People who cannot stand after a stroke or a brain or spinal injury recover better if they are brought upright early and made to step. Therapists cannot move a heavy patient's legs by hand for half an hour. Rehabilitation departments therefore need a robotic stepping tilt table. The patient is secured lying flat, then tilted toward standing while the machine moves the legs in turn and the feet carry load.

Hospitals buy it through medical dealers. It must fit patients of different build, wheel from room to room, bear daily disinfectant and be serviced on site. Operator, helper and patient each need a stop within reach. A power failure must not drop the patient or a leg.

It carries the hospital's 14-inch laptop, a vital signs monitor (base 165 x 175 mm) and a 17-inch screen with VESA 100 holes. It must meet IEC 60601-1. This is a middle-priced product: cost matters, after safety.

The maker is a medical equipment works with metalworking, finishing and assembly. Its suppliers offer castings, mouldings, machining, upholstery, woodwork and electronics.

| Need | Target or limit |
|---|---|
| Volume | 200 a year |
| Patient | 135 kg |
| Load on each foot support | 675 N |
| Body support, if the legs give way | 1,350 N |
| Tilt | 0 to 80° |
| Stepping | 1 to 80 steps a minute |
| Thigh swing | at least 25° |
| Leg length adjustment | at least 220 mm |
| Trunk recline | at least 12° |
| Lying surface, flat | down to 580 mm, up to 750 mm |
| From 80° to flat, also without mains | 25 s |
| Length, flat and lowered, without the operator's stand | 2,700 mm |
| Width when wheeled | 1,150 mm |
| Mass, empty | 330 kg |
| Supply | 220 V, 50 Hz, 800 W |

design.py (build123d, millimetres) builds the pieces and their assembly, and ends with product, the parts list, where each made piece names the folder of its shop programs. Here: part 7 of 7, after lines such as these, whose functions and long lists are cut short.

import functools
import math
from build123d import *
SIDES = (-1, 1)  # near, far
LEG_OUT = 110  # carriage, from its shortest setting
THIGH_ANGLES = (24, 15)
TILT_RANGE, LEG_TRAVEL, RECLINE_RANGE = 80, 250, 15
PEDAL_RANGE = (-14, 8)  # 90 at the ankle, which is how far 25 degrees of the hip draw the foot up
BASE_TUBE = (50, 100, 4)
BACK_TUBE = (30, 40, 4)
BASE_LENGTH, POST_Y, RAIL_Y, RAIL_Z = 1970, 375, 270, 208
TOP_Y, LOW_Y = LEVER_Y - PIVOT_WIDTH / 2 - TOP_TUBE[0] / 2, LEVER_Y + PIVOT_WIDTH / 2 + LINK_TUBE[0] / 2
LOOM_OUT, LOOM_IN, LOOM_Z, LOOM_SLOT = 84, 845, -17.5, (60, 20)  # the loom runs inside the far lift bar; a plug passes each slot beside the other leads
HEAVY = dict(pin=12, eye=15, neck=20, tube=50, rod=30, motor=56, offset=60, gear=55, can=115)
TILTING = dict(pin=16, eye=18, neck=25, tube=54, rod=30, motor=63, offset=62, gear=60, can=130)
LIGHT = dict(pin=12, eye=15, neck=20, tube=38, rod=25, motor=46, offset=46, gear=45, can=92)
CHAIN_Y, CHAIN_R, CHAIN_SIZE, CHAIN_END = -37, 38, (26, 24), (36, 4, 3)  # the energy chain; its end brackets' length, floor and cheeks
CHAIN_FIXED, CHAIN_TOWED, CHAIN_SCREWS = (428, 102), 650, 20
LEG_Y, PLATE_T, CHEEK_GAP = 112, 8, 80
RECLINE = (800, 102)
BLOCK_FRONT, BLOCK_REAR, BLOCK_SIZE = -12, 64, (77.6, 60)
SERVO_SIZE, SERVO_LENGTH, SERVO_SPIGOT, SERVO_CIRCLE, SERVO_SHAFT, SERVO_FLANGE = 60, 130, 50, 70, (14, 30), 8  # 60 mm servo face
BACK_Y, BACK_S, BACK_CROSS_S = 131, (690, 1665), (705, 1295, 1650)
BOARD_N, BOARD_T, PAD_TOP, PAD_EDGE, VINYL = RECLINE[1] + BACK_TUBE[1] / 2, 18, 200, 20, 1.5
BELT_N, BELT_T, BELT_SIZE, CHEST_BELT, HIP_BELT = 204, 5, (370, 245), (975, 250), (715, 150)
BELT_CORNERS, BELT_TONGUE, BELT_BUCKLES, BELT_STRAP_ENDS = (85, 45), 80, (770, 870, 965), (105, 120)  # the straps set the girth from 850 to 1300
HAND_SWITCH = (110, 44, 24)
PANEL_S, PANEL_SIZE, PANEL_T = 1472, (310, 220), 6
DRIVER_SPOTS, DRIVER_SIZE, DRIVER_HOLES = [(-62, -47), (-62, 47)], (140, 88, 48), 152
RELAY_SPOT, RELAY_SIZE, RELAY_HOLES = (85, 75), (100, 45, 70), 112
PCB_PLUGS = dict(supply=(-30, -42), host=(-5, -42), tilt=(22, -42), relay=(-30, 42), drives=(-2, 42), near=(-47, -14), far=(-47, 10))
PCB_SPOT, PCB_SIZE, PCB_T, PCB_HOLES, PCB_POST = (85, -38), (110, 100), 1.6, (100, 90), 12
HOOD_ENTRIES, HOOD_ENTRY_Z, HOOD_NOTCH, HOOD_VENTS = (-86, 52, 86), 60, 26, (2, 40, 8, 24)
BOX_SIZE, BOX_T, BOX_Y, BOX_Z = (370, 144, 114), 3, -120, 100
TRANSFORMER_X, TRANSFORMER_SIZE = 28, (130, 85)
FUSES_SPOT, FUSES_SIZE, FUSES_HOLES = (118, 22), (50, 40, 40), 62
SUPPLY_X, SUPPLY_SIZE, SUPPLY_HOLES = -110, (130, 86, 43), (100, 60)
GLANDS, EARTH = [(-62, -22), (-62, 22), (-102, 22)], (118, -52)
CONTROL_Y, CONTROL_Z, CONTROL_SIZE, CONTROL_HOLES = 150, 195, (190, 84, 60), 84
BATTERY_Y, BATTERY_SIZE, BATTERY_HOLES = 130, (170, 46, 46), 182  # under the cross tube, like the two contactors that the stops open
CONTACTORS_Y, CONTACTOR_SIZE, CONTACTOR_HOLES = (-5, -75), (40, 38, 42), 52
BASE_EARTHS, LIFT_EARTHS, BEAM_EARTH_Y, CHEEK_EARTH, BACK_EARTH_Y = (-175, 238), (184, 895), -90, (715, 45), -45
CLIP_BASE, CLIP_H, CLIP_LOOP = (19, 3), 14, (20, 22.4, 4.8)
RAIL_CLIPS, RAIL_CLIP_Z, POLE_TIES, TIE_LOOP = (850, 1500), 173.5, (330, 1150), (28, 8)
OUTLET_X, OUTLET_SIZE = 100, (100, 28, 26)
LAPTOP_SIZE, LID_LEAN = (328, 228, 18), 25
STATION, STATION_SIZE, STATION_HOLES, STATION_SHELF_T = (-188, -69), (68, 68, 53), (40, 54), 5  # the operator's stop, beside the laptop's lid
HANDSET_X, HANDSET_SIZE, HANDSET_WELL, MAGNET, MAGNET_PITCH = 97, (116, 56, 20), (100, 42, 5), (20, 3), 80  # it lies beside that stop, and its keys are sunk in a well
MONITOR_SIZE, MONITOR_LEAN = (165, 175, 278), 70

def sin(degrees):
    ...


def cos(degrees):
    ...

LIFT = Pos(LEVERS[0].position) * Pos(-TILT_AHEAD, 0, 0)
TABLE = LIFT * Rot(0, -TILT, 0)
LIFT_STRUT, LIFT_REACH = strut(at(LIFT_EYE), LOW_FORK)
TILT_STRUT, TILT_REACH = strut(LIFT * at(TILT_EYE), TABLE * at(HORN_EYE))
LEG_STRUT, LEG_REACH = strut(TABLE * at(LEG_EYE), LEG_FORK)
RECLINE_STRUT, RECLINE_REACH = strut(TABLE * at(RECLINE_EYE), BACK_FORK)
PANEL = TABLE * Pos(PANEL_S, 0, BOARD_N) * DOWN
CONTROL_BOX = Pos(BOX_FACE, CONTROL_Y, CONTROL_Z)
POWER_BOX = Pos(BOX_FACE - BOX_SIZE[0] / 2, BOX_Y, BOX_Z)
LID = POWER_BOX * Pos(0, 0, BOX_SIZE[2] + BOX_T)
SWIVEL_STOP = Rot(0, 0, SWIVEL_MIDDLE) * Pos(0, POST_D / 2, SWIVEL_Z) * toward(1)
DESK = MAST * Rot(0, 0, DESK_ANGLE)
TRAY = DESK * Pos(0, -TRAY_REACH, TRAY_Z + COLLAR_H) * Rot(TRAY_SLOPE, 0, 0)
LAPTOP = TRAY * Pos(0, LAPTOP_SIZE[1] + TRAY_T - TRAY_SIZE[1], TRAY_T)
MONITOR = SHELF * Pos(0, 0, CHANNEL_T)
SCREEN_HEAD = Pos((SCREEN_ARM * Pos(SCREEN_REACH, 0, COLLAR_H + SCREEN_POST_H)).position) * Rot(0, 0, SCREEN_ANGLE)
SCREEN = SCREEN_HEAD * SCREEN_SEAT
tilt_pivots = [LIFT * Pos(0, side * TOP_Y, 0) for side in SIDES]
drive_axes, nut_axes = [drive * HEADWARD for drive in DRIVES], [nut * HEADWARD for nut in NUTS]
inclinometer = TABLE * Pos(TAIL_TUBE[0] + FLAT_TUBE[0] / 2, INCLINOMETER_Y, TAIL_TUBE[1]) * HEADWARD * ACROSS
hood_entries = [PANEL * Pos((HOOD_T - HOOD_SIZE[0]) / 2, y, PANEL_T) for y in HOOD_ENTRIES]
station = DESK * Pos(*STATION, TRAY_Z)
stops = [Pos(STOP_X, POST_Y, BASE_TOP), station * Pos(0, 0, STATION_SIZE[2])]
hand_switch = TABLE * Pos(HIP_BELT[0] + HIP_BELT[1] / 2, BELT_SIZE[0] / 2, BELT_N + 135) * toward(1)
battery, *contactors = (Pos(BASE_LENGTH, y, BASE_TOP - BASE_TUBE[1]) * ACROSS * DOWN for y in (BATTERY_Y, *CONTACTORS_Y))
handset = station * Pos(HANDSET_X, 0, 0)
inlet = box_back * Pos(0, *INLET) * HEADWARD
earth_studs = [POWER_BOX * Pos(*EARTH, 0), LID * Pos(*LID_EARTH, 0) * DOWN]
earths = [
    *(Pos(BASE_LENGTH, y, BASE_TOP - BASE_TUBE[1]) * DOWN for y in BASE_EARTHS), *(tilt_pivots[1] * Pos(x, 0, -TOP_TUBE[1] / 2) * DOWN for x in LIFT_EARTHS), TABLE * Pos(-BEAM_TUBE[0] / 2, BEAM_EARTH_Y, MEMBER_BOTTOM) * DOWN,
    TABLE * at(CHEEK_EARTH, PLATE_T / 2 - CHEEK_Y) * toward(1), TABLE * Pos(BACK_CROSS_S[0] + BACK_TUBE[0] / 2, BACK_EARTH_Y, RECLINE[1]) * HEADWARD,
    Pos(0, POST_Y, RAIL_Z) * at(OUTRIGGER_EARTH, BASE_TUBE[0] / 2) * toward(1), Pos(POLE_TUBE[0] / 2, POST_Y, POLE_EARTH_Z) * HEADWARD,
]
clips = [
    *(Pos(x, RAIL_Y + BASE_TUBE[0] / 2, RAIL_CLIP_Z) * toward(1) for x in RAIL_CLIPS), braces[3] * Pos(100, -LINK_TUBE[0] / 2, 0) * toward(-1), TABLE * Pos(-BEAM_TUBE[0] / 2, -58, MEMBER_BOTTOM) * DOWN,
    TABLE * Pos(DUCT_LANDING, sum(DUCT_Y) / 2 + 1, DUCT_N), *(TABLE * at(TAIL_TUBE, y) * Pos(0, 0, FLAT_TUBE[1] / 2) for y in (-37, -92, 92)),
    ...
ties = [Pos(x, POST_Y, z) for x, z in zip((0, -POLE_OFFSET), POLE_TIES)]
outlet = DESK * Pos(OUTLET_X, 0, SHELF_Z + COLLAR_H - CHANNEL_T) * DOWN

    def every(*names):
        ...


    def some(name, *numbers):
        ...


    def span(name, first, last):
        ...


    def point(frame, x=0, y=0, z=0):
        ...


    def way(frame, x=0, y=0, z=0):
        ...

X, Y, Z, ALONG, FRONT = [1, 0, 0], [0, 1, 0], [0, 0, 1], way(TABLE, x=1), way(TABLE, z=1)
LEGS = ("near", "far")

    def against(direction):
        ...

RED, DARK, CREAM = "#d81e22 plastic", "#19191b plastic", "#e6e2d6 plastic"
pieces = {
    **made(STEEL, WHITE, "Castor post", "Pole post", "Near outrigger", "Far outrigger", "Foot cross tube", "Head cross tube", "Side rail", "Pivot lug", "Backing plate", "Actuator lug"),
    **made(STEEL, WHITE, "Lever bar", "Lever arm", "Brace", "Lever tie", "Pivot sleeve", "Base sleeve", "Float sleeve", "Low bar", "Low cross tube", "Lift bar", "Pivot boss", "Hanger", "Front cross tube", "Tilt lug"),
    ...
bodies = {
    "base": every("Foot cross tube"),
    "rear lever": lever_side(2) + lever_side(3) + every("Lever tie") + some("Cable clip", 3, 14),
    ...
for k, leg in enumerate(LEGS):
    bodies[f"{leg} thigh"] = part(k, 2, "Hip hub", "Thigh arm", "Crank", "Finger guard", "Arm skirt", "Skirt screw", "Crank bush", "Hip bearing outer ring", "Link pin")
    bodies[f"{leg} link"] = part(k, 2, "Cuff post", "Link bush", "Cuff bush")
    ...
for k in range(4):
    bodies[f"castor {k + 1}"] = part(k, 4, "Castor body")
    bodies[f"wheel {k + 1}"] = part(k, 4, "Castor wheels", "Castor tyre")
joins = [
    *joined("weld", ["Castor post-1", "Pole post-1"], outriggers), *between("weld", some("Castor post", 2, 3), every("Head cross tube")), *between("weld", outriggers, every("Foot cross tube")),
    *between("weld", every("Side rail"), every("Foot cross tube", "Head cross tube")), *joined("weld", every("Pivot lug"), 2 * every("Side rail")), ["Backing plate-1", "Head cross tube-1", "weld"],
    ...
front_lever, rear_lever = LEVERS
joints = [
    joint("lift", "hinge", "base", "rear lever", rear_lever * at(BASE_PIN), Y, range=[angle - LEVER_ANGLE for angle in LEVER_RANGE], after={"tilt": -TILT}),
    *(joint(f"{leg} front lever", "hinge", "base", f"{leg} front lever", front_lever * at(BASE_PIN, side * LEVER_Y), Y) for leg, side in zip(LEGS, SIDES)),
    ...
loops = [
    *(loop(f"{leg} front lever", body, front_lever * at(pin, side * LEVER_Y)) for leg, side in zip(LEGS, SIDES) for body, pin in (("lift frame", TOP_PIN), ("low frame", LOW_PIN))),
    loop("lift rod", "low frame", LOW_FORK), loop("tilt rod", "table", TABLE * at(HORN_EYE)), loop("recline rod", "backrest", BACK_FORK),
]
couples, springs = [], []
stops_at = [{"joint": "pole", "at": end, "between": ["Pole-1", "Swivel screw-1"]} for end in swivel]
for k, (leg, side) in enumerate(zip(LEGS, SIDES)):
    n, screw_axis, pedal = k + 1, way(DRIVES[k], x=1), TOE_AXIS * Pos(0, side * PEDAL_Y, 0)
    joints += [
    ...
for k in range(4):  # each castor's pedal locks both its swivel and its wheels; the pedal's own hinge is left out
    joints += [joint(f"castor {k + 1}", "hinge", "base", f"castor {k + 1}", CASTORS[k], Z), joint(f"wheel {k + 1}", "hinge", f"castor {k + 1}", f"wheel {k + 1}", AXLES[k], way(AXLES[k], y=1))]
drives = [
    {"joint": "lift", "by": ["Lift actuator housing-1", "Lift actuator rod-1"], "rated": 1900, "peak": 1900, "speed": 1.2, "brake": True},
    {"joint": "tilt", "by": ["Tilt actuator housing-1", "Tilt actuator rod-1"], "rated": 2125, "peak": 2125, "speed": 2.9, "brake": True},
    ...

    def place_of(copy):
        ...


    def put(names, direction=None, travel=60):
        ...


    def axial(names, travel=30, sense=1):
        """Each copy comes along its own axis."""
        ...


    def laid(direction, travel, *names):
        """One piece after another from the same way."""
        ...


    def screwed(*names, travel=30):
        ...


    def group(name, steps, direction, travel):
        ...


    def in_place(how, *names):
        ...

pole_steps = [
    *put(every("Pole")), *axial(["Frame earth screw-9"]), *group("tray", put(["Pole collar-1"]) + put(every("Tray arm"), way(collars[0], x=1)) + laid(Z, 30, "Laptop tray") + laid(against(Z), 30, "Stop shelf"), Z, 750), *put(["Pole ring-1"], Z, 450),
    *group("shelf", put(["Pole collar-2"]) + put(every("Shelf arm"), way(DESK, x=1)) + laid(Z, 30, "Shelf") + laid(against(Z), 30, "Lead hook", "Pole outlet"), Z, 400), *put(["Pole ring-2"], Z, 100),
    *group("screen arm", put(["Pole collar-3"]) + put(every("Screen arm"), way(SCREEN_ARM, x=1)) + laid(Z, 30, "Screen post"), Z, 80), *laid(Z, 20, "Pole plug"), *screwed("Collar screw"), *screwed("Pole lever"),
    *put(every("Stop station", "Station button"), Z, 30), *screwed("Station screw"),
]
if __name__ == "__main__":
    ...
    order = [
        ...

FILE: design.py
        *in_place("threaded", "Belt strap", "Leg strap", "Rear strap", "Front strap", "Anchor strap"), *axial(span("Strap washer", 5, 12)), *screwed("Anchor screw"),
        *screwed("Tail rivet", "Belt rivet", travel=10), *laid(ALONG, 45, "Hand switch"),
        *group("pole", pole_steps, Z, 90), *screwed("Swivel lever"), *laid(way(SWIVEL_STOP, z=1), 20, "Swivel screw"), *in_place("tied", "Pole tie"), *put(every("Monitor case", "Monitor front", "Monitor display"), way(DESK, y=-1), 200), *screwed("Monitor screw"),
        *group("screen", put(every("Screen", "Screen display")) + put(every("Screen head"), way(SCREEN, y=1)) + screwed("Screen screw"), Z, 200), *laid(way(SCREEN_HEAD, x=1), 20, "Screen head screw"),
        *put(every("Laptop", "Laptop lid", "Laptop display"), way(TRAY, z=1), 30), {"group": "handset", "steps": put(every("Handset")) + laid(against(Z), 10, "Handset magnet")}, {"put": ["@handset"], "path": [[0, 0, 5], way(DESK, y=150)]},
    ]

    # ------------------------------------------------------------ Cables

    WORLD = Pos(0, 0, 0)

    def via(body, frame, *spots):
        """Points in a frame, each with its heading there if three more numbers follow."""
        return [(body, Vector(point(frame, *spot[:3])), Vector(way(frame, *spot[3:])) if spot[3:] else None) for spot in spots]

    def cable(d, *runs, finish="black rubber"):
        spots = [spot for run in runs for spot in run]
        legs = [(b[1] - a[1]).normalized() for a, b in zip(spots, spots[1:])]
        headings = [(given or before + after).normalized() for (_, _, given), before, after in zip(spots, legs[:1] + legs, legs + legs[-1:])]
        return {"d": d, "finish": finish, "through": [[body, [round(v, 1) for v in spot], [round(v, 3) for v in heading]] for (body, spot, _), heading in zip(spots, headings)]}

    def lane(run, k):
        """One of six places in a bundle, thick and thin cables by turns."""
        r, across, spots = (3.5, 5.8)[k % 2], Vector(Y), []
        for body, spot, heading in cable(0, run)["through"]:
            ahead, before = Vector(heading), spots[-1][2] if spots else Vector(heading)
            across -= (before + ahead) * (across.dot(ahead) / (1 + before.dot(ahead)))
            spots.append((body, Vector(spot) + across * r * cos(60 * k) + ahead.cross(across) * r * sin(60 * k), ahead))
        return spots

    def backward(run):
        return [(body, spot, heading and -heading) for body, spot, heading in run[::-1]]

    def clipped(body, n, sense=1, y=0, z=0):
        """Through a clip's loop."""
        return via(body, clips[n - 1], (0, y, CLIP_H + z, sense, 0, 0))

    def tied(k, x, y):
        return via("pole", ties[k], (x, TIE_LOOP[0] + y, 0, 0, 0, 1))

    def from_earth(body, n):
        return via(body, earths[n - 1], (0, 0, 2, 0, 0, 1))

    def from_outlet(k):
        return via("pole", outlet, ((k - 1.5) * OUTLET_SIZE[0] / 4, 0, OUTLET_SIZE[2] + 2, 0, 0, 1))

    def bar_slot(x, end):
        """In from below, through a slot toward this end of the lift bar and along its floor."""
        return via("lift frame", tilt_pivots[1] * Pos(x, 0, 0), (16 * end, 0, -62, 0, 0, 1), (0, 0, -28, -cos(40) * end, 0, sin(40)), (-29 * end, 0, LOOM_Z, -end, 0, 0))

    def in_chain(first=0):
        """At half the slide's speed the loop rolls between the ends; it is drawn as it stands."""
        loop_s, (_, top) = CHAIN_FIXED[0] - CHAIN_END[0] / 2 - (LEG_TRAVEL - LEG_OUT) / 2, CHAIN_FIXED
        loop = [(loop_s - CHAIN_R * sin(angle), CHAIN_Y, top - CHAIN_R + CHAIN_R * cos(angle), -cos(angle), 0, -sin(angle)) for angle in (0, 90, 180)]
        return via("table", TABLE, (CHAIN_FIXED[0] - first, CHAIN_Y, top, -1, 0, 0), *loop) + via("carriage", TABLE, (CHAIN_TOWED - first, CHAIN_Y, top - 2 * CHAIN_R, 1, 0, 0))

    up_the_lever = via("base", WORLD, (1684, 176, 288, -0.7, 0.2, 0.7)) + via("rear lever", rear_lever, (300, 186, 120)) + clipped("rear lever", 3, -1) + via("rear lever", rear_lever, (180, TOP_Y, 30), (184, TOP_Y, -50), (146, TOP_Y, -120))
    through_the_bar = bar_slot(LOOM_IN, 1) + backward(bar_slot(LOOM_OUT, -1))
    round_the_hinge = via("lift frame", LIFT, (84, 172, -170), (62, 110, -240), (20, 30, -200), (-40, -40, -100)) + clipped("table", 4)
    turn_back = via("table", TABLE * Pos(CHAIN_FIXED[0] + CHAIN_END[0] / 2, CHAIN_Y, CHAIN_FIXED[1] + 1), (0, -48, 0, 1, 0, 0), (24, -24, 0, 0, 1, 0), (0, 0, 0, -1, 0, 0))
    to_the_carriage = via("table", TABLE, (30, -52, 55), (80, -52, 100)) + clipped("table", 12) + clipped("table", 5) + turn_back + in_chain()
    over_the_tail = via("carriage", TABLE, (700, CHAIN_Y, 29), (815, CHAIN_Y, 68)) + clipped("carriage", 6)
    to_the_back = via("backrest", TABLE, (980, -56, 92)) + clipped("backrest", 11) + via("backrest", TABLE, (1190, -62, 92), (1265, -54, 60))

    def into_hood(k, y=0, z=0):
        return via("backrest", hood_entries[k], (-6, y, HOOD_ENTRY_Z + z, 1, 0, 0), (6, y, HOOD_ENTRY_Z + z, 1, 0, 0))

    def loom(k, *more):
        return lane(up_the_lever + through_the_bar + round_the_hinge + to_the_carriage + over_the_tail + [spot for run in more for spot in run], k)

    def gland(k):
        return via("base", LID * Pos(*GLANDS[k], 0), (0, 0, -12, 0, 0, 1), (0, 0, 28, 0, 0, 1), (-4, 30, 62 + 7 * k))

    def in_box(*spots):
        return via("base", POWER_BOX, *spots)

    def fuse_terminal(n):
        return in_box((FUSES_SPOT[0], FUSES_SPOT[1] + (n - 1.5) * FUSES_SIZE[0] / 4.5, BOX_T + FUSES_SIZE[2] + 8, 0, 0, 1))

    def winding(angle):
        """Where the transformer's primary or secondary pair leaves its potting."""
        return via("base", POWER_BOX * Pos(TRANSFORMER_X, 0, 0) * Rot(0, 0, angle), (TRANSFORMER_SIZE[0] / 2, 0, 56, -1, 0, -0.5))

    def box_plug(y, z):
        return via("base", CONTROL_BOX * Pos(-CONTROL_SIZE[0] - 14, y, z), (0, 0, 0, -1, 0, 0))

    def box_top(x, y=0):
        return via("base", CONTROL_BOX, (-x, y, CONTROL_SIZE[2] / 2, 0, 0, 1))

    def box_bottom(x, y=0):
        return via("base", CONTROL_BOX, (-x, y, -CONTROL_SIZE[2] / 2, 0, 0, 1))

    def socket_under(frame, size, n, face=0):
        """Up into one of three sockets under the head cross tube, or into its side."""
        return via("base", frame * Pos((n - 1) * size[0] / 3.5, 0, size[2]), (0, 6 * face, 4, 0, -face, 0) if face else (0, 0, 8, 0, 0, -1))

    def on_battery(n, face=0):
        return socket_under(battery, BATTERY_SIZE, n, face)

    def on_contactor(k, n, face=0):
        return socket_under(contactors[k], CONTACTOR_SIZE, n, face)

    def in_hood(*spots):
        return via("backrest", PANEL, *spots)

    def drive_socket(k, n, face):
        """Into one side of a socket."""
        x, y = DRIVER_SPOTS[1 - k]
        return in_hood((x + (n - 1.5) * DRIVER_SIZE[0] / 4.5, y + 6 * face, PANEL_T + DRIVER_SIZE[2] + 4, 0, -face, 0))

    def board_plug(name):
        x, y = PCB_PLUGS[name]
        return via("backrest", PANEL * Pos(PCB_SPOT[0] + x, PCB_SPOT[1] + y, PCB_POST + PCB_T), (-14, 0, 52), (0, 0, 0, 0, 0, -1))

    def relay_terminal(n, z=8):
        return via("backrest", PANEL * Pos(RELAY_SPOT[0] - RELAY_SIZE[0] / 2, RELAY_SPOT[1] + 9 * n, PANEL_T + RELAY_SIZE[2] - z), (0, 0, 0, 1, 0, 0))

    def along_the_rail(k, out=0):
        y, z = RAIL_Y + BASE_TUBE[0] / 2 + CLIP_H + out, RAIL_CLIP_Z + 6 * k
        return via("base", WORLD, (1815, 240, 103 + z), (1790, y - 14, 99 + z), (1735, y, 40 + z), (1640, y, z, -1, 0, 0), *((x, y, z, -1, 0, 0) for x in (*RAIL_CLIPS[::-1], 760)))

    def stop_lead(y):
        return via("base", stops[0], (18, y, -40, 1, 0, -1), (30, y, -70, 0, 0, -1), (30, y, -102, 0, 0, -1))

    def up_the_pole(x, y):
        out = POST_Y + TIE_LOOP[0] + y
        return via("base", WORLD, (480, 367 + y, 152 - x), (160, 388 + y, 151 - x), (85, out + 10, 152 - x), (36 + x, out + 18, 196)) + via("pole", WORLD, (x + 10, out + 14, 268)) + tied(0, x, y) + via("pole", WORLD, (x - 14, out, 470), (x - 90, out, 596 + x), (x - 300, out, 828 + x))

    def motor_end(body, frame, size, turn=0):
        """Past the motor, on the side that is turned so far from +y, and back into its end."""
        return via(body, frame * Pos(size["neck"] + size["gear"] + size["can"], size["offset"], 0) * Rot(turn, 0, 0), (4, 52, 0, 1, 0, 0), (30, 26, 0, 0, -1, 0), (0, 0, 0, -1, 0, 0))

    def up_the_back(k, y, z):
        """Beside a back tube, from the tail tube's clip to the hood."""
        side = SIDES[k]
        run = clipped("carriage", 7 + k, y=y, z=z) + via("backrest", TABLE, (980, side * 100 + y, 90 + z)) + via("backrest", TABLE * Pos(0, y, z), (1100, side * (BACK_Y - BACK_TUBE[0] / 2 - CLIP_H), RECLINE[1], 1, 0, 0), (1190, side * 98, 88), (1265, side * 88, 60))
        return run + into_hood(2 - 2 * k, -y, -z)

    laptop_side = lambda y: via("pole", WORLD, (-372, 392, 846 - y / 8), (-448, 270, 880)) + via("pole", LAPTOP, (LAPTOP_SIZE[0] / 2 + 34, y + 15, -16), (LAPTOP_SIZE[0] / 2, y, 12, -1, 0, 0))

    screen_back = lambda x: via("pole", WORLD, (-424, 362, 1580), (-415, 270, 1690), (-408, 160, 1742)) + via("pole", SCREEN, (x, 16, -128), (x, 0, -80, 0, -1, 0.6))
    monitor_socket = lambda x: via("pole", MONITOR, (x, -MONITOR_SIZE[1] / 2 + 6, 24, 0, -1, 0))
    inlet_pin = lambda y: via("base", inlet, (0, y, -42, 0, 0, -1))
    supply_terminal = lambda y: in_box((SUPPLY_X - SUPPLY_SIZE[0] / 2 + 8, y, BOX_T + SUPPLY_SIZE[2] - 14, 0, 0, 1))
    GREY, PALE, GREEN = "#b9b9b6 plastic", "#f1f1ee plastic", "#7fae2c plastic"

    # Supply rails, and what hangs on them:
    # 220 V 50 Hz, 4.5 A: inlet with switch, T6.3A fuses and filter -> the medical 24 V supply, and through the inrush limiter the isolating transformer; the earth wire goes to its own stud, and on in every mains cable.
    # Earth straps run from that stud to the lid and the base, and on across each insulating bush and guide to the lift frame, table, carriage, backrest and pole.
    # 220 V isolated, 800 VA: on T2.5A the two servo drives (380 VA, one leg lifting while the other sinks; 8.4 A peak from their capacitors; what a sinking leg gives back goes into the drive's own braking resistor); on T1.6A the outlet on the pole (220 VA), which feeds the monitor, the screen and, at 20 V, the laptop.
    # 24 V 16 A from the supply to the battery pack, and from there through two contactors in series to the actuator box, one actuator at a time: tilt 14 A (5 A lowering), lift 7.5 A, leg length and recline 4 A; end switches and Hall sensors answer in the same cables.
    # 24 V 2 A from the battery pack, past the contactors: the actuator box's logic and handset (0.1 A), the safety relay, both contactor coils (0.1 A each), both brakes (0.3 A each), the motion board (0.2 A), and through it the home switches and the inclinometer.
    # Each servo has a motor and brake cable and an encoder cable to its drive. The board commands the drives over one RS-485 line, and the actuator box and the laptop's USB to RS-485 lead over a second.
    # The stops at the laptop, on the outrigger and in the patient's hand lie in series in the safety relay's two channels. Each instant contact drops one contactor, which cuts the four actuators off supply and battery, and the board halts the servos;
    # 0.3 s later the delayed contacts open their safe torque off inputs and let the brakes fall in. The relay resets only while both mirror contacts are closed; coils and mirror contacts reach it in its supply lead.
    # Emergency-flat takes two keys held together, and works on the battery, but never with a stop latched: the backrest straightens while the tilt comes down, and the tilt is kept no less than the recline.
    # The loom and the tilt actuator's lead hang in a loop between the rear lever and the lift bar, which the lowest height takes up.
    # Every lead of the loom has a plug at both ends, and each passes the lift bar's slots. Across the leg length slide the loom and an earth strap run in an energy chain that is 480 long between its ends.
    cables = [
        cable(4, inlet_pin(-4), in_box((118, -34, 52, -0.3, -0.2, 1), (116, -16, 82, 0, 1, 0)), backward(fuse_terminal(0))),
        cable(4, fuse_terminal(0), in_box((108, -14, 76, -0.7, -0.7, 0)), winding(-30)),
        cable(4, fuse_terminal(3), in_box((102, 54, 74, -1, 0.2, 0)), winding(42)),
        cable(5, inlet_pin(8), in_box((108, -30, 44), (70, -58, 84), (0, -58, 92), (-80, -24, 72), (-150, -22, 68)), backward(supply_terminal(-20))),
        cable(3, inlet_pin(-16), in_box((128, -44, 31), (*EARTH, 12, 0, 0, -1)), finish=GREEN),
        cable(3, via("base", earth_studs[0], (0, 0, 12, 0, 0, 1)), in_box((108, -62, 60), (60, -64, 96), (-40, -62, 90), (-95, -48, 84)), via("base", earth_studs[1], (0, 0, 12, 0, 0, -1)), finish=GREEN),
        cable(3, via("base", earth_studs[0], (0, 0, -2, 0, 0, -1), (30, 0, -22), (82, -2, -4)), backward(from_earth("base", 1)), finish=GREEN),
        cable(3, from_earth("base", 2), via("base", WORLD, (1945, 232, 138), (1905, 222, 170), (1860, 205, 262), (1770, 180, 304)), via("rear lever", rear_lever, (295, 170, 128), (180, 176, 72), (70, 196, 48)),
              via("lift frame", tilt_pivots[1], (LIFT_EARTHS[1] + 25, 0, -58)), backward(from_earth("lift frame", 4)), finish=GREEN),
        cable(3, from_earth("lift frame", 3), via("lift frame", LIFT, (184, 170, -48), (164, 146, -48), (108, 142, -52), (80, 140, -170), (56, 92, -226), (14, 14, -188), (-52, -66, -96)), via("table", earths[4], (-14, 0, 18)), backward(from_earth("table", 5)), finish=GREEN),
        cable(3, from_earth("table", 5), via("table", TABLE, (-8, -80, 36)), lane(to_the_carriage, 2), via("carriage", TABLE, (690, -42, 30)), backward(from_earth("carriage", 6)), finish=GREEN),
        cable(3, from_earth("carriage", 6), via("carriage", TABLE, (730, -48, 52), (756, -48, 72)), via("backrest", TABLE, (748, BACK_EARTH_Y, 98)), backward(from_earth("backrest", 7)), finish=GREEN),
        cable(3, from_earth("base", 8), via("base", WORLD, (78, 426, 252), (74, 412, 292), (52, 384, 292)), backward(from_earth("pole", 9)), finish=GREEN),
        cable(CHAIN_SIZE[1], in_chain(CHAIN_END[0] / 2), finish=DARK),  # the energy chain, as a round sleeve
        cable(6, fuse_terminal(1), in_box((96, 22, 96), (20, 50, 96), (-50, 50, 74), (-92, 32, 76)), gland(2), via("base", WORLD, (1712, 100, 276)), loom(0, to_the_back, into_hood(1)), in_hood((DRIVER_SPOTS[1][0] - 57, DRIVER_SPOTS[1][1], PANEL_T + DRIVER_SIZE[2] + 4, 1, 0, 0)), finish=GREY),
        cable(6, backward(drive_socket(0, 0, -1)), drive_socket(1, 0, 1)),
        cable(7, supply_terminal(14), in_box((-146, 8, 66), (-100, -8, 62), (-68, -20, 76)), gland(0), via("base", WORLD, (1730, 30, 282), (1790, 112, 262), (1850, 99, 215), (1905, 96, 135), (1935, 84, 110)), on_battery(0, -1)),
        cable(7, backward(on_battery(0)), via("base", WORLD, (BASE_LENGTH, 44, 80, 0, -1, 0)), on_contactor(0, 2)),
        cable(7, backward(on_contactor(0, 0)), via("base", WORLD, (BASE_LENGTH, sum(CONTACTORS_Y) / 2, 85, 0, -1, 0)), on_contactor(1, 2)),
        cable(7, backward(on_contactor(1, 0)), via("base", WORLD, (1948, -74, 78), (1928, -25, 80), (1915, 60, 96), (1895, 122, 122)), box_bottom(60)),
        cable(4, backward(on_battery(2, -1)), via("base", WORLD, (1935, 172, 116)), box_bottom(30, 14)),
        cable(4, backward(on_battery(1, 1)), via("base", WORLD, (1990, 70, 100), (1990, 20, 104)), on_contactor(0, 1, 1)),
        cable(4, backward(on_contactor(0, 1, 1)), via("base", WORLD, (1994, sum(CONTACTORS_Y) / 2, 110, 0, -1, 0)), on_contactor(1, 1, 1)),
        cable(4, backward(on_battery(1, -1)), via("base", WORLD, (1925, 160, 108), (1870, 204, 160), (1820, 200, 235), (1750, 170, 262)), loom(1, to_the_back, into_hood(1)), in_hood((-100, 50, 74), (0, 56, 70)), relay_terminal(-2), finish=GREY),
        cable(6, box_plug(-24, -12), motor_end("lift case", LIFT_STRUT, HEAVY)[1:], finish=GREY),
        cable(7, box_plug(-24, 12), via("base", WORLD, (1690, 136, 262)), via("rear lever", rear_lever, (290, 160, 118), (172, 174, 74)), clipped("rear lever", 14, -1), via("rear lever", rear_lever, (124, 208, -76)),
              via("lift frame", tilt_pivots[1], (LOOM_IN - 14, 20, -176), (LOOM_IN - 50, 8, -92)), clipped("lift frame", 15, -1), via("lift frame", tilt_pivots[1], (580, 0, -44, -1, 0, 0)), clipped("lift frame", 16),
              via("lift frame", tilt_pivots[1], (545, -50, -226), (610, -140, -222)),
              via("tilt case", TILT_STRUT, (-22, 24, -34), (TILTING["neck"], 20, -34, 1, 0, 0)), finish=GREY),
        cable(6, box_plug(0, 12), lane(up_the_lever + through_the_bar, 2), via("lift frame", LIFT, (90, 188, -170), (62, 160, -236), (16, 128, -186), (-44, 98, -90)), clipped("table", 13),
              via("table", TABLE, (70, 84, 48)), motor_end("table", LEG_STRUT, LIGHT, -45), finish=GREY),
        cable(6, box_plug(24, 12), loom(4), via("carriage", TABLE, (918, -18, 64), (955, 48, 26), (1000, 60, -20)), motor_end("recline case", RECLINE_STRUT, LIGHT, 90), finish=GREY),
        cable(4, box_plug(24, -12), loom(3, to_the_back, into_hood(1)), in_hood((-100, 30, 74), (0, -10, 74)), board_plug("host"), finish=GREY),
        cable(4, box_plug(0, -12), via("base", WORLD, (1722, 172, 205), (1770, 215, 262)), along_the_rail(0, 6)[1:], via("base", WORLD, (640, 324, 150)), up_the_pole(0, 5.5), via("pole", WORLD, (-378, 408, 915)),
              via("pole", handset, (44, 72, -22), (40, 50, 5), (40, HANDSET_SIZE[1] / 2, 10, 0, -1, 0)), finish=GREY),
        cable(4, stop_lead(-2), via("base", stops[0], (90, -50, -112)), backward(along_the_rail(-1)), via("base", WORLD, (1765, 180, 268)), loom(5, to_the_back, into_hood(1)), in_hood((-100, 60, 78), (0, 65, 72)), relay_terminal(-1), finish=GREY),
        cable(4, stop_lead(2), via("base", stops[0], (4, 0, -126, -1, 0, 0)), up_the_pole(4, 3), via("pole", WORLD, (-372, 404, 930)), via("pole", station, (120, 90, -24), (30, 70, 14), (10, STATION_SIZE[1] / 2, 22, 0, -1, 0))),
        cable(6, via("backrest", hand_switch, (20 - HAND_SWITCH[0], 0, HAND_SWITCH[2] / 2, -1, 0, 0)), via("backrest", TABLE, (650, 270, 315), (740, 385, 225), (900, 352, 112), (950, 205, 112), (966, 160, 82), (988, 122, 70), (1040, 78, 88), (1110, 78, 70), (1190, 90, 56), (1262, 97, 50)),
              into_hood(0, -5, 5), in_hood((-110, -70, 80), (-50, 30, 84), (0, 72, 76)), relay_terminal(0), finish=PALE),
        *(cable(4, backward(relay_terminal(n, 20)), in_hood((20, 66 + 9 * n, 57), (20, 30, 66)), board_plug(name)) for n, name in ((-2, "relay"), (-1, "supply"))),
        *(cable(4, backward(drive_socket(k, 3, side)), in_hood((0, -14 * side, 64)), board_plug("drives")) for k, side in enumerate(SIDES)),
        cable(4, backward(relay_terminal(2)), in_hood((4, 88, 62)), drive_socket(0, 3, 1)),
        cable(4, backward(relay_terminal(1)), in_hood((12, 60, 80), (2, 0, 76)), drive_socket(1, 3, 1)),
        *(cable(6, via(f"{leg} drive", drive_axes[k] * Pos(-SERVO_SIZE / 2 - 14, 0, BLOCK_REAR + z), (0, 0, 0, -1, 0, 0)), via("carriage", TABLE, (745 + z / 2, side * (LEG_Y - 7 * n), 44)),
                up_the_back(k, side * 7 * (n - 1.5), 3), in_hood((-130 + 30 * n, -side * (78 + 5 * n), 61)), drive_socket(k, n, -side))
          for k, (leg, side) in enumerate(zip(LEGS, SIDES)) for n, z in ((1, 75), (2, 112))),
        *(cable(3, via("carriage", place_of(f"Home switch-{k + 1}"), (0, 0, 32, 0, 0, 1)), via("carriage", TABLE, (590, 12 * side, 52), (690, 8 * side, 54), (770, 30 * side, 66), (822, 74 * side, 76)),
                up_the_back(k, -3 * side, -3), in_hood((-100, -70 * side, 74), (-20, -50 - 12 * side, 76)), board_plug(leg)) for k, (leg, side) in enumerate(zip(LEGS, SIDES))),
        cable(3, via("carriage", inclinometer, (0, 0, 24, 0, 0, 1)), up_the_back(0, -3, -4)[1:], in_hood((-100, 66, 82), (20, -30, 80)), board_plug("tilt")),
        cable(6, fuse_terminal(2), in_box((98, 36, 94), (30, 60, 92), (-30, 56, 74), (-56, 34, 76)), gland(1), via("base", WORLD, (1775, 120, 280)), along_the_rail(0), via("base", WORLD, (640, 312, 150)), up_the_pole(0, -3),
              via("pole", WORLD, (-376, 408, 975), (-376, 409, 1040)), tied(1, 0, -3), via("pole", DESK, (-4, 32, 1225), (45, 22, 1285)), backward(from_outlet(0))),
        cable(6, from_outlet(3), via("pole", DESK, (165, 55, 1305), (225, 110, 1345)), via("pole", MONITOR, (MONITOR_SIZE[0] / 2 + 28, 125, 42), (55, MONITOR_SIZE[1] / 2, 55, 0, -1, 0))),
        cable(5, from_outlet(2), via("pole", DESK, (90, 62, 1308), (30, 80, 1380)), via("pole", WORLD, (-345, 425, 1470), (-400, 408, 1520)), screen_back(-30)),
        cable(5, from_outlet(1), via("pole", DESK, (64, 30, 1275), (0, 42, 1215)), backward(tied(1, 4, 3)), via("pole", WORLD, (-366, 410, 960)), laptop_side(-150)),
        cable(4, backward(laptop_side(-130)), via("pole", WORLD, (-384, 410, 950)), tied(1, -4, 3), via("pole", WORLD, (-384, 412, 1300), (-398, 404, 1490)), screen_back(-45)),
        cable(4, box_top(60), via("base", WORLD, (1860, 190, 273)), along_the_rail(1), via("base", WORLD, (640, 318, 150)), up_the_pole(-4, 3), laptop_side(-170)),
        cable(6, monitor_socket(-55), via("pole", WORLD, (-465, 220, 1355), (-485, 150, 1212), (-435, 60, 969)) + via("base", WORLD, (-332, -40, 688), (-190, -200, 437), (-63, -275, 383)),
              via("table", TABLE, (-191, -300, 364), (69, -310, 231), (302, -300, 203)), via("backrest", TABLE, (579, -280, 270), (796, -270, 320), (BELT_BUCKLES[2], -BELT_SIZE[0] / 2, 290, 0.5, 1, 0)), finish=PALE),
        cable(3, monitor_socket(-30), via("pole", WORLD, (-432, 196, 1330), (-385, 110, 1130)) + via("base", WORLD, (-290, 110, 900), (-170, 110, 690), (-50, 20, 570)),
              via("table", TABLE, (-60, -150, 420), (60, -235, 290), (263, -235, 345)), via("backrest", TABLE, (441, -235, 440), (600, -228, 425), (725, -BELT_SIZE[0] / 2, 355, 1, 1, -0.4)), finish=PALE),
    ]

    LINK_FOLLOWS = 1.3  # degrees back for one of the arm, as the cuff keeps its place on the thigh

    def stride(near, far, **more):
        """Thigh angles from the table; cuff and pedal go with the leg."""
        moves = {}
        for leg, angle, posed in zip(LEGS, (near, far), THIGH_ANGLES):
            rise = angle - posed
            moves |= {f"{leg} thigh": rise, f"{leg} link": -LINK_FOLLOWS * rise, f"{leg} cuff": LINK_FOLLOWS * rise, f"{leg} pedal": (PEDAL_RANGE[0] + 1 if rise > 0 else PEDAL_RANGE[1] - 1) * bool(rise)}
        return {**moves, **more}

    show = [
        {"move": stride(10, 31, **{"tilt": -42, "lift": 13, "leg length": -50, "recline": 8}), "seconds": 2},
        {"move": stride(31, 10, **{"tilt": 0, "lift": 0, "leg length": 0, "recline": 0}), "seconds": 2},
        {"move": stride(10, 31), "seconds": 1},
        {"move": stride(*THIGH_ANGLES), "seconds": 0.8},
    ]

    brushed = {  # what the straps' limp ends brush against
        **{f"Foot strap-{n}": some("Toe upright", n) + some("Upright gusset", n) for n in (1, 2)},
        "Cuff band-1": ["Near member-1", "Near deck-1", "Deck screw-2"],
        "Far cuff band-1": ["Far member-1", "Far deck-1", "Table beam-1", *some("Deck screw", 4, 5)],
    }

    product = {
        "name": "Robotic stepping tilt table",
        "yearly": 200,
        "pieces": pieces,
        "bodies": bodies,
        "joins": joins,
        "joints": joints,
        "stops": stops_at,
        "loops": loops,
        "couples": couples,
        "springs": springs,
        "bends": [[strap, other] for strap, others in brushed.items() for other in others],
        "drives": drives,
        "tools": [{"on": "Back board-1", "at": point(TABLE, 750, 0, PAD_TOP + 100), "payload_kg": 135}],
        "carries": [{"on": ["Hoop bar-1"], "newtons": 1350}],  # the whole patient hangs in the harness
        "cables": cables,
        "order": order,
        "show": show,
        "spec": {
            "grams": 280000, "volts": 220, "watts": 800,  # 230 for the two thighs, 400 for one actuator, 130 for the pole and 40 for the logic and brakes
            "loads": [{"on": "Back board-1", "newtons": 1350, "way": against(FRONT)}, *({"on": plate, "newtons": 675, "way": against(ALONG)} for plate in every("Footplate"))],
        },
    }
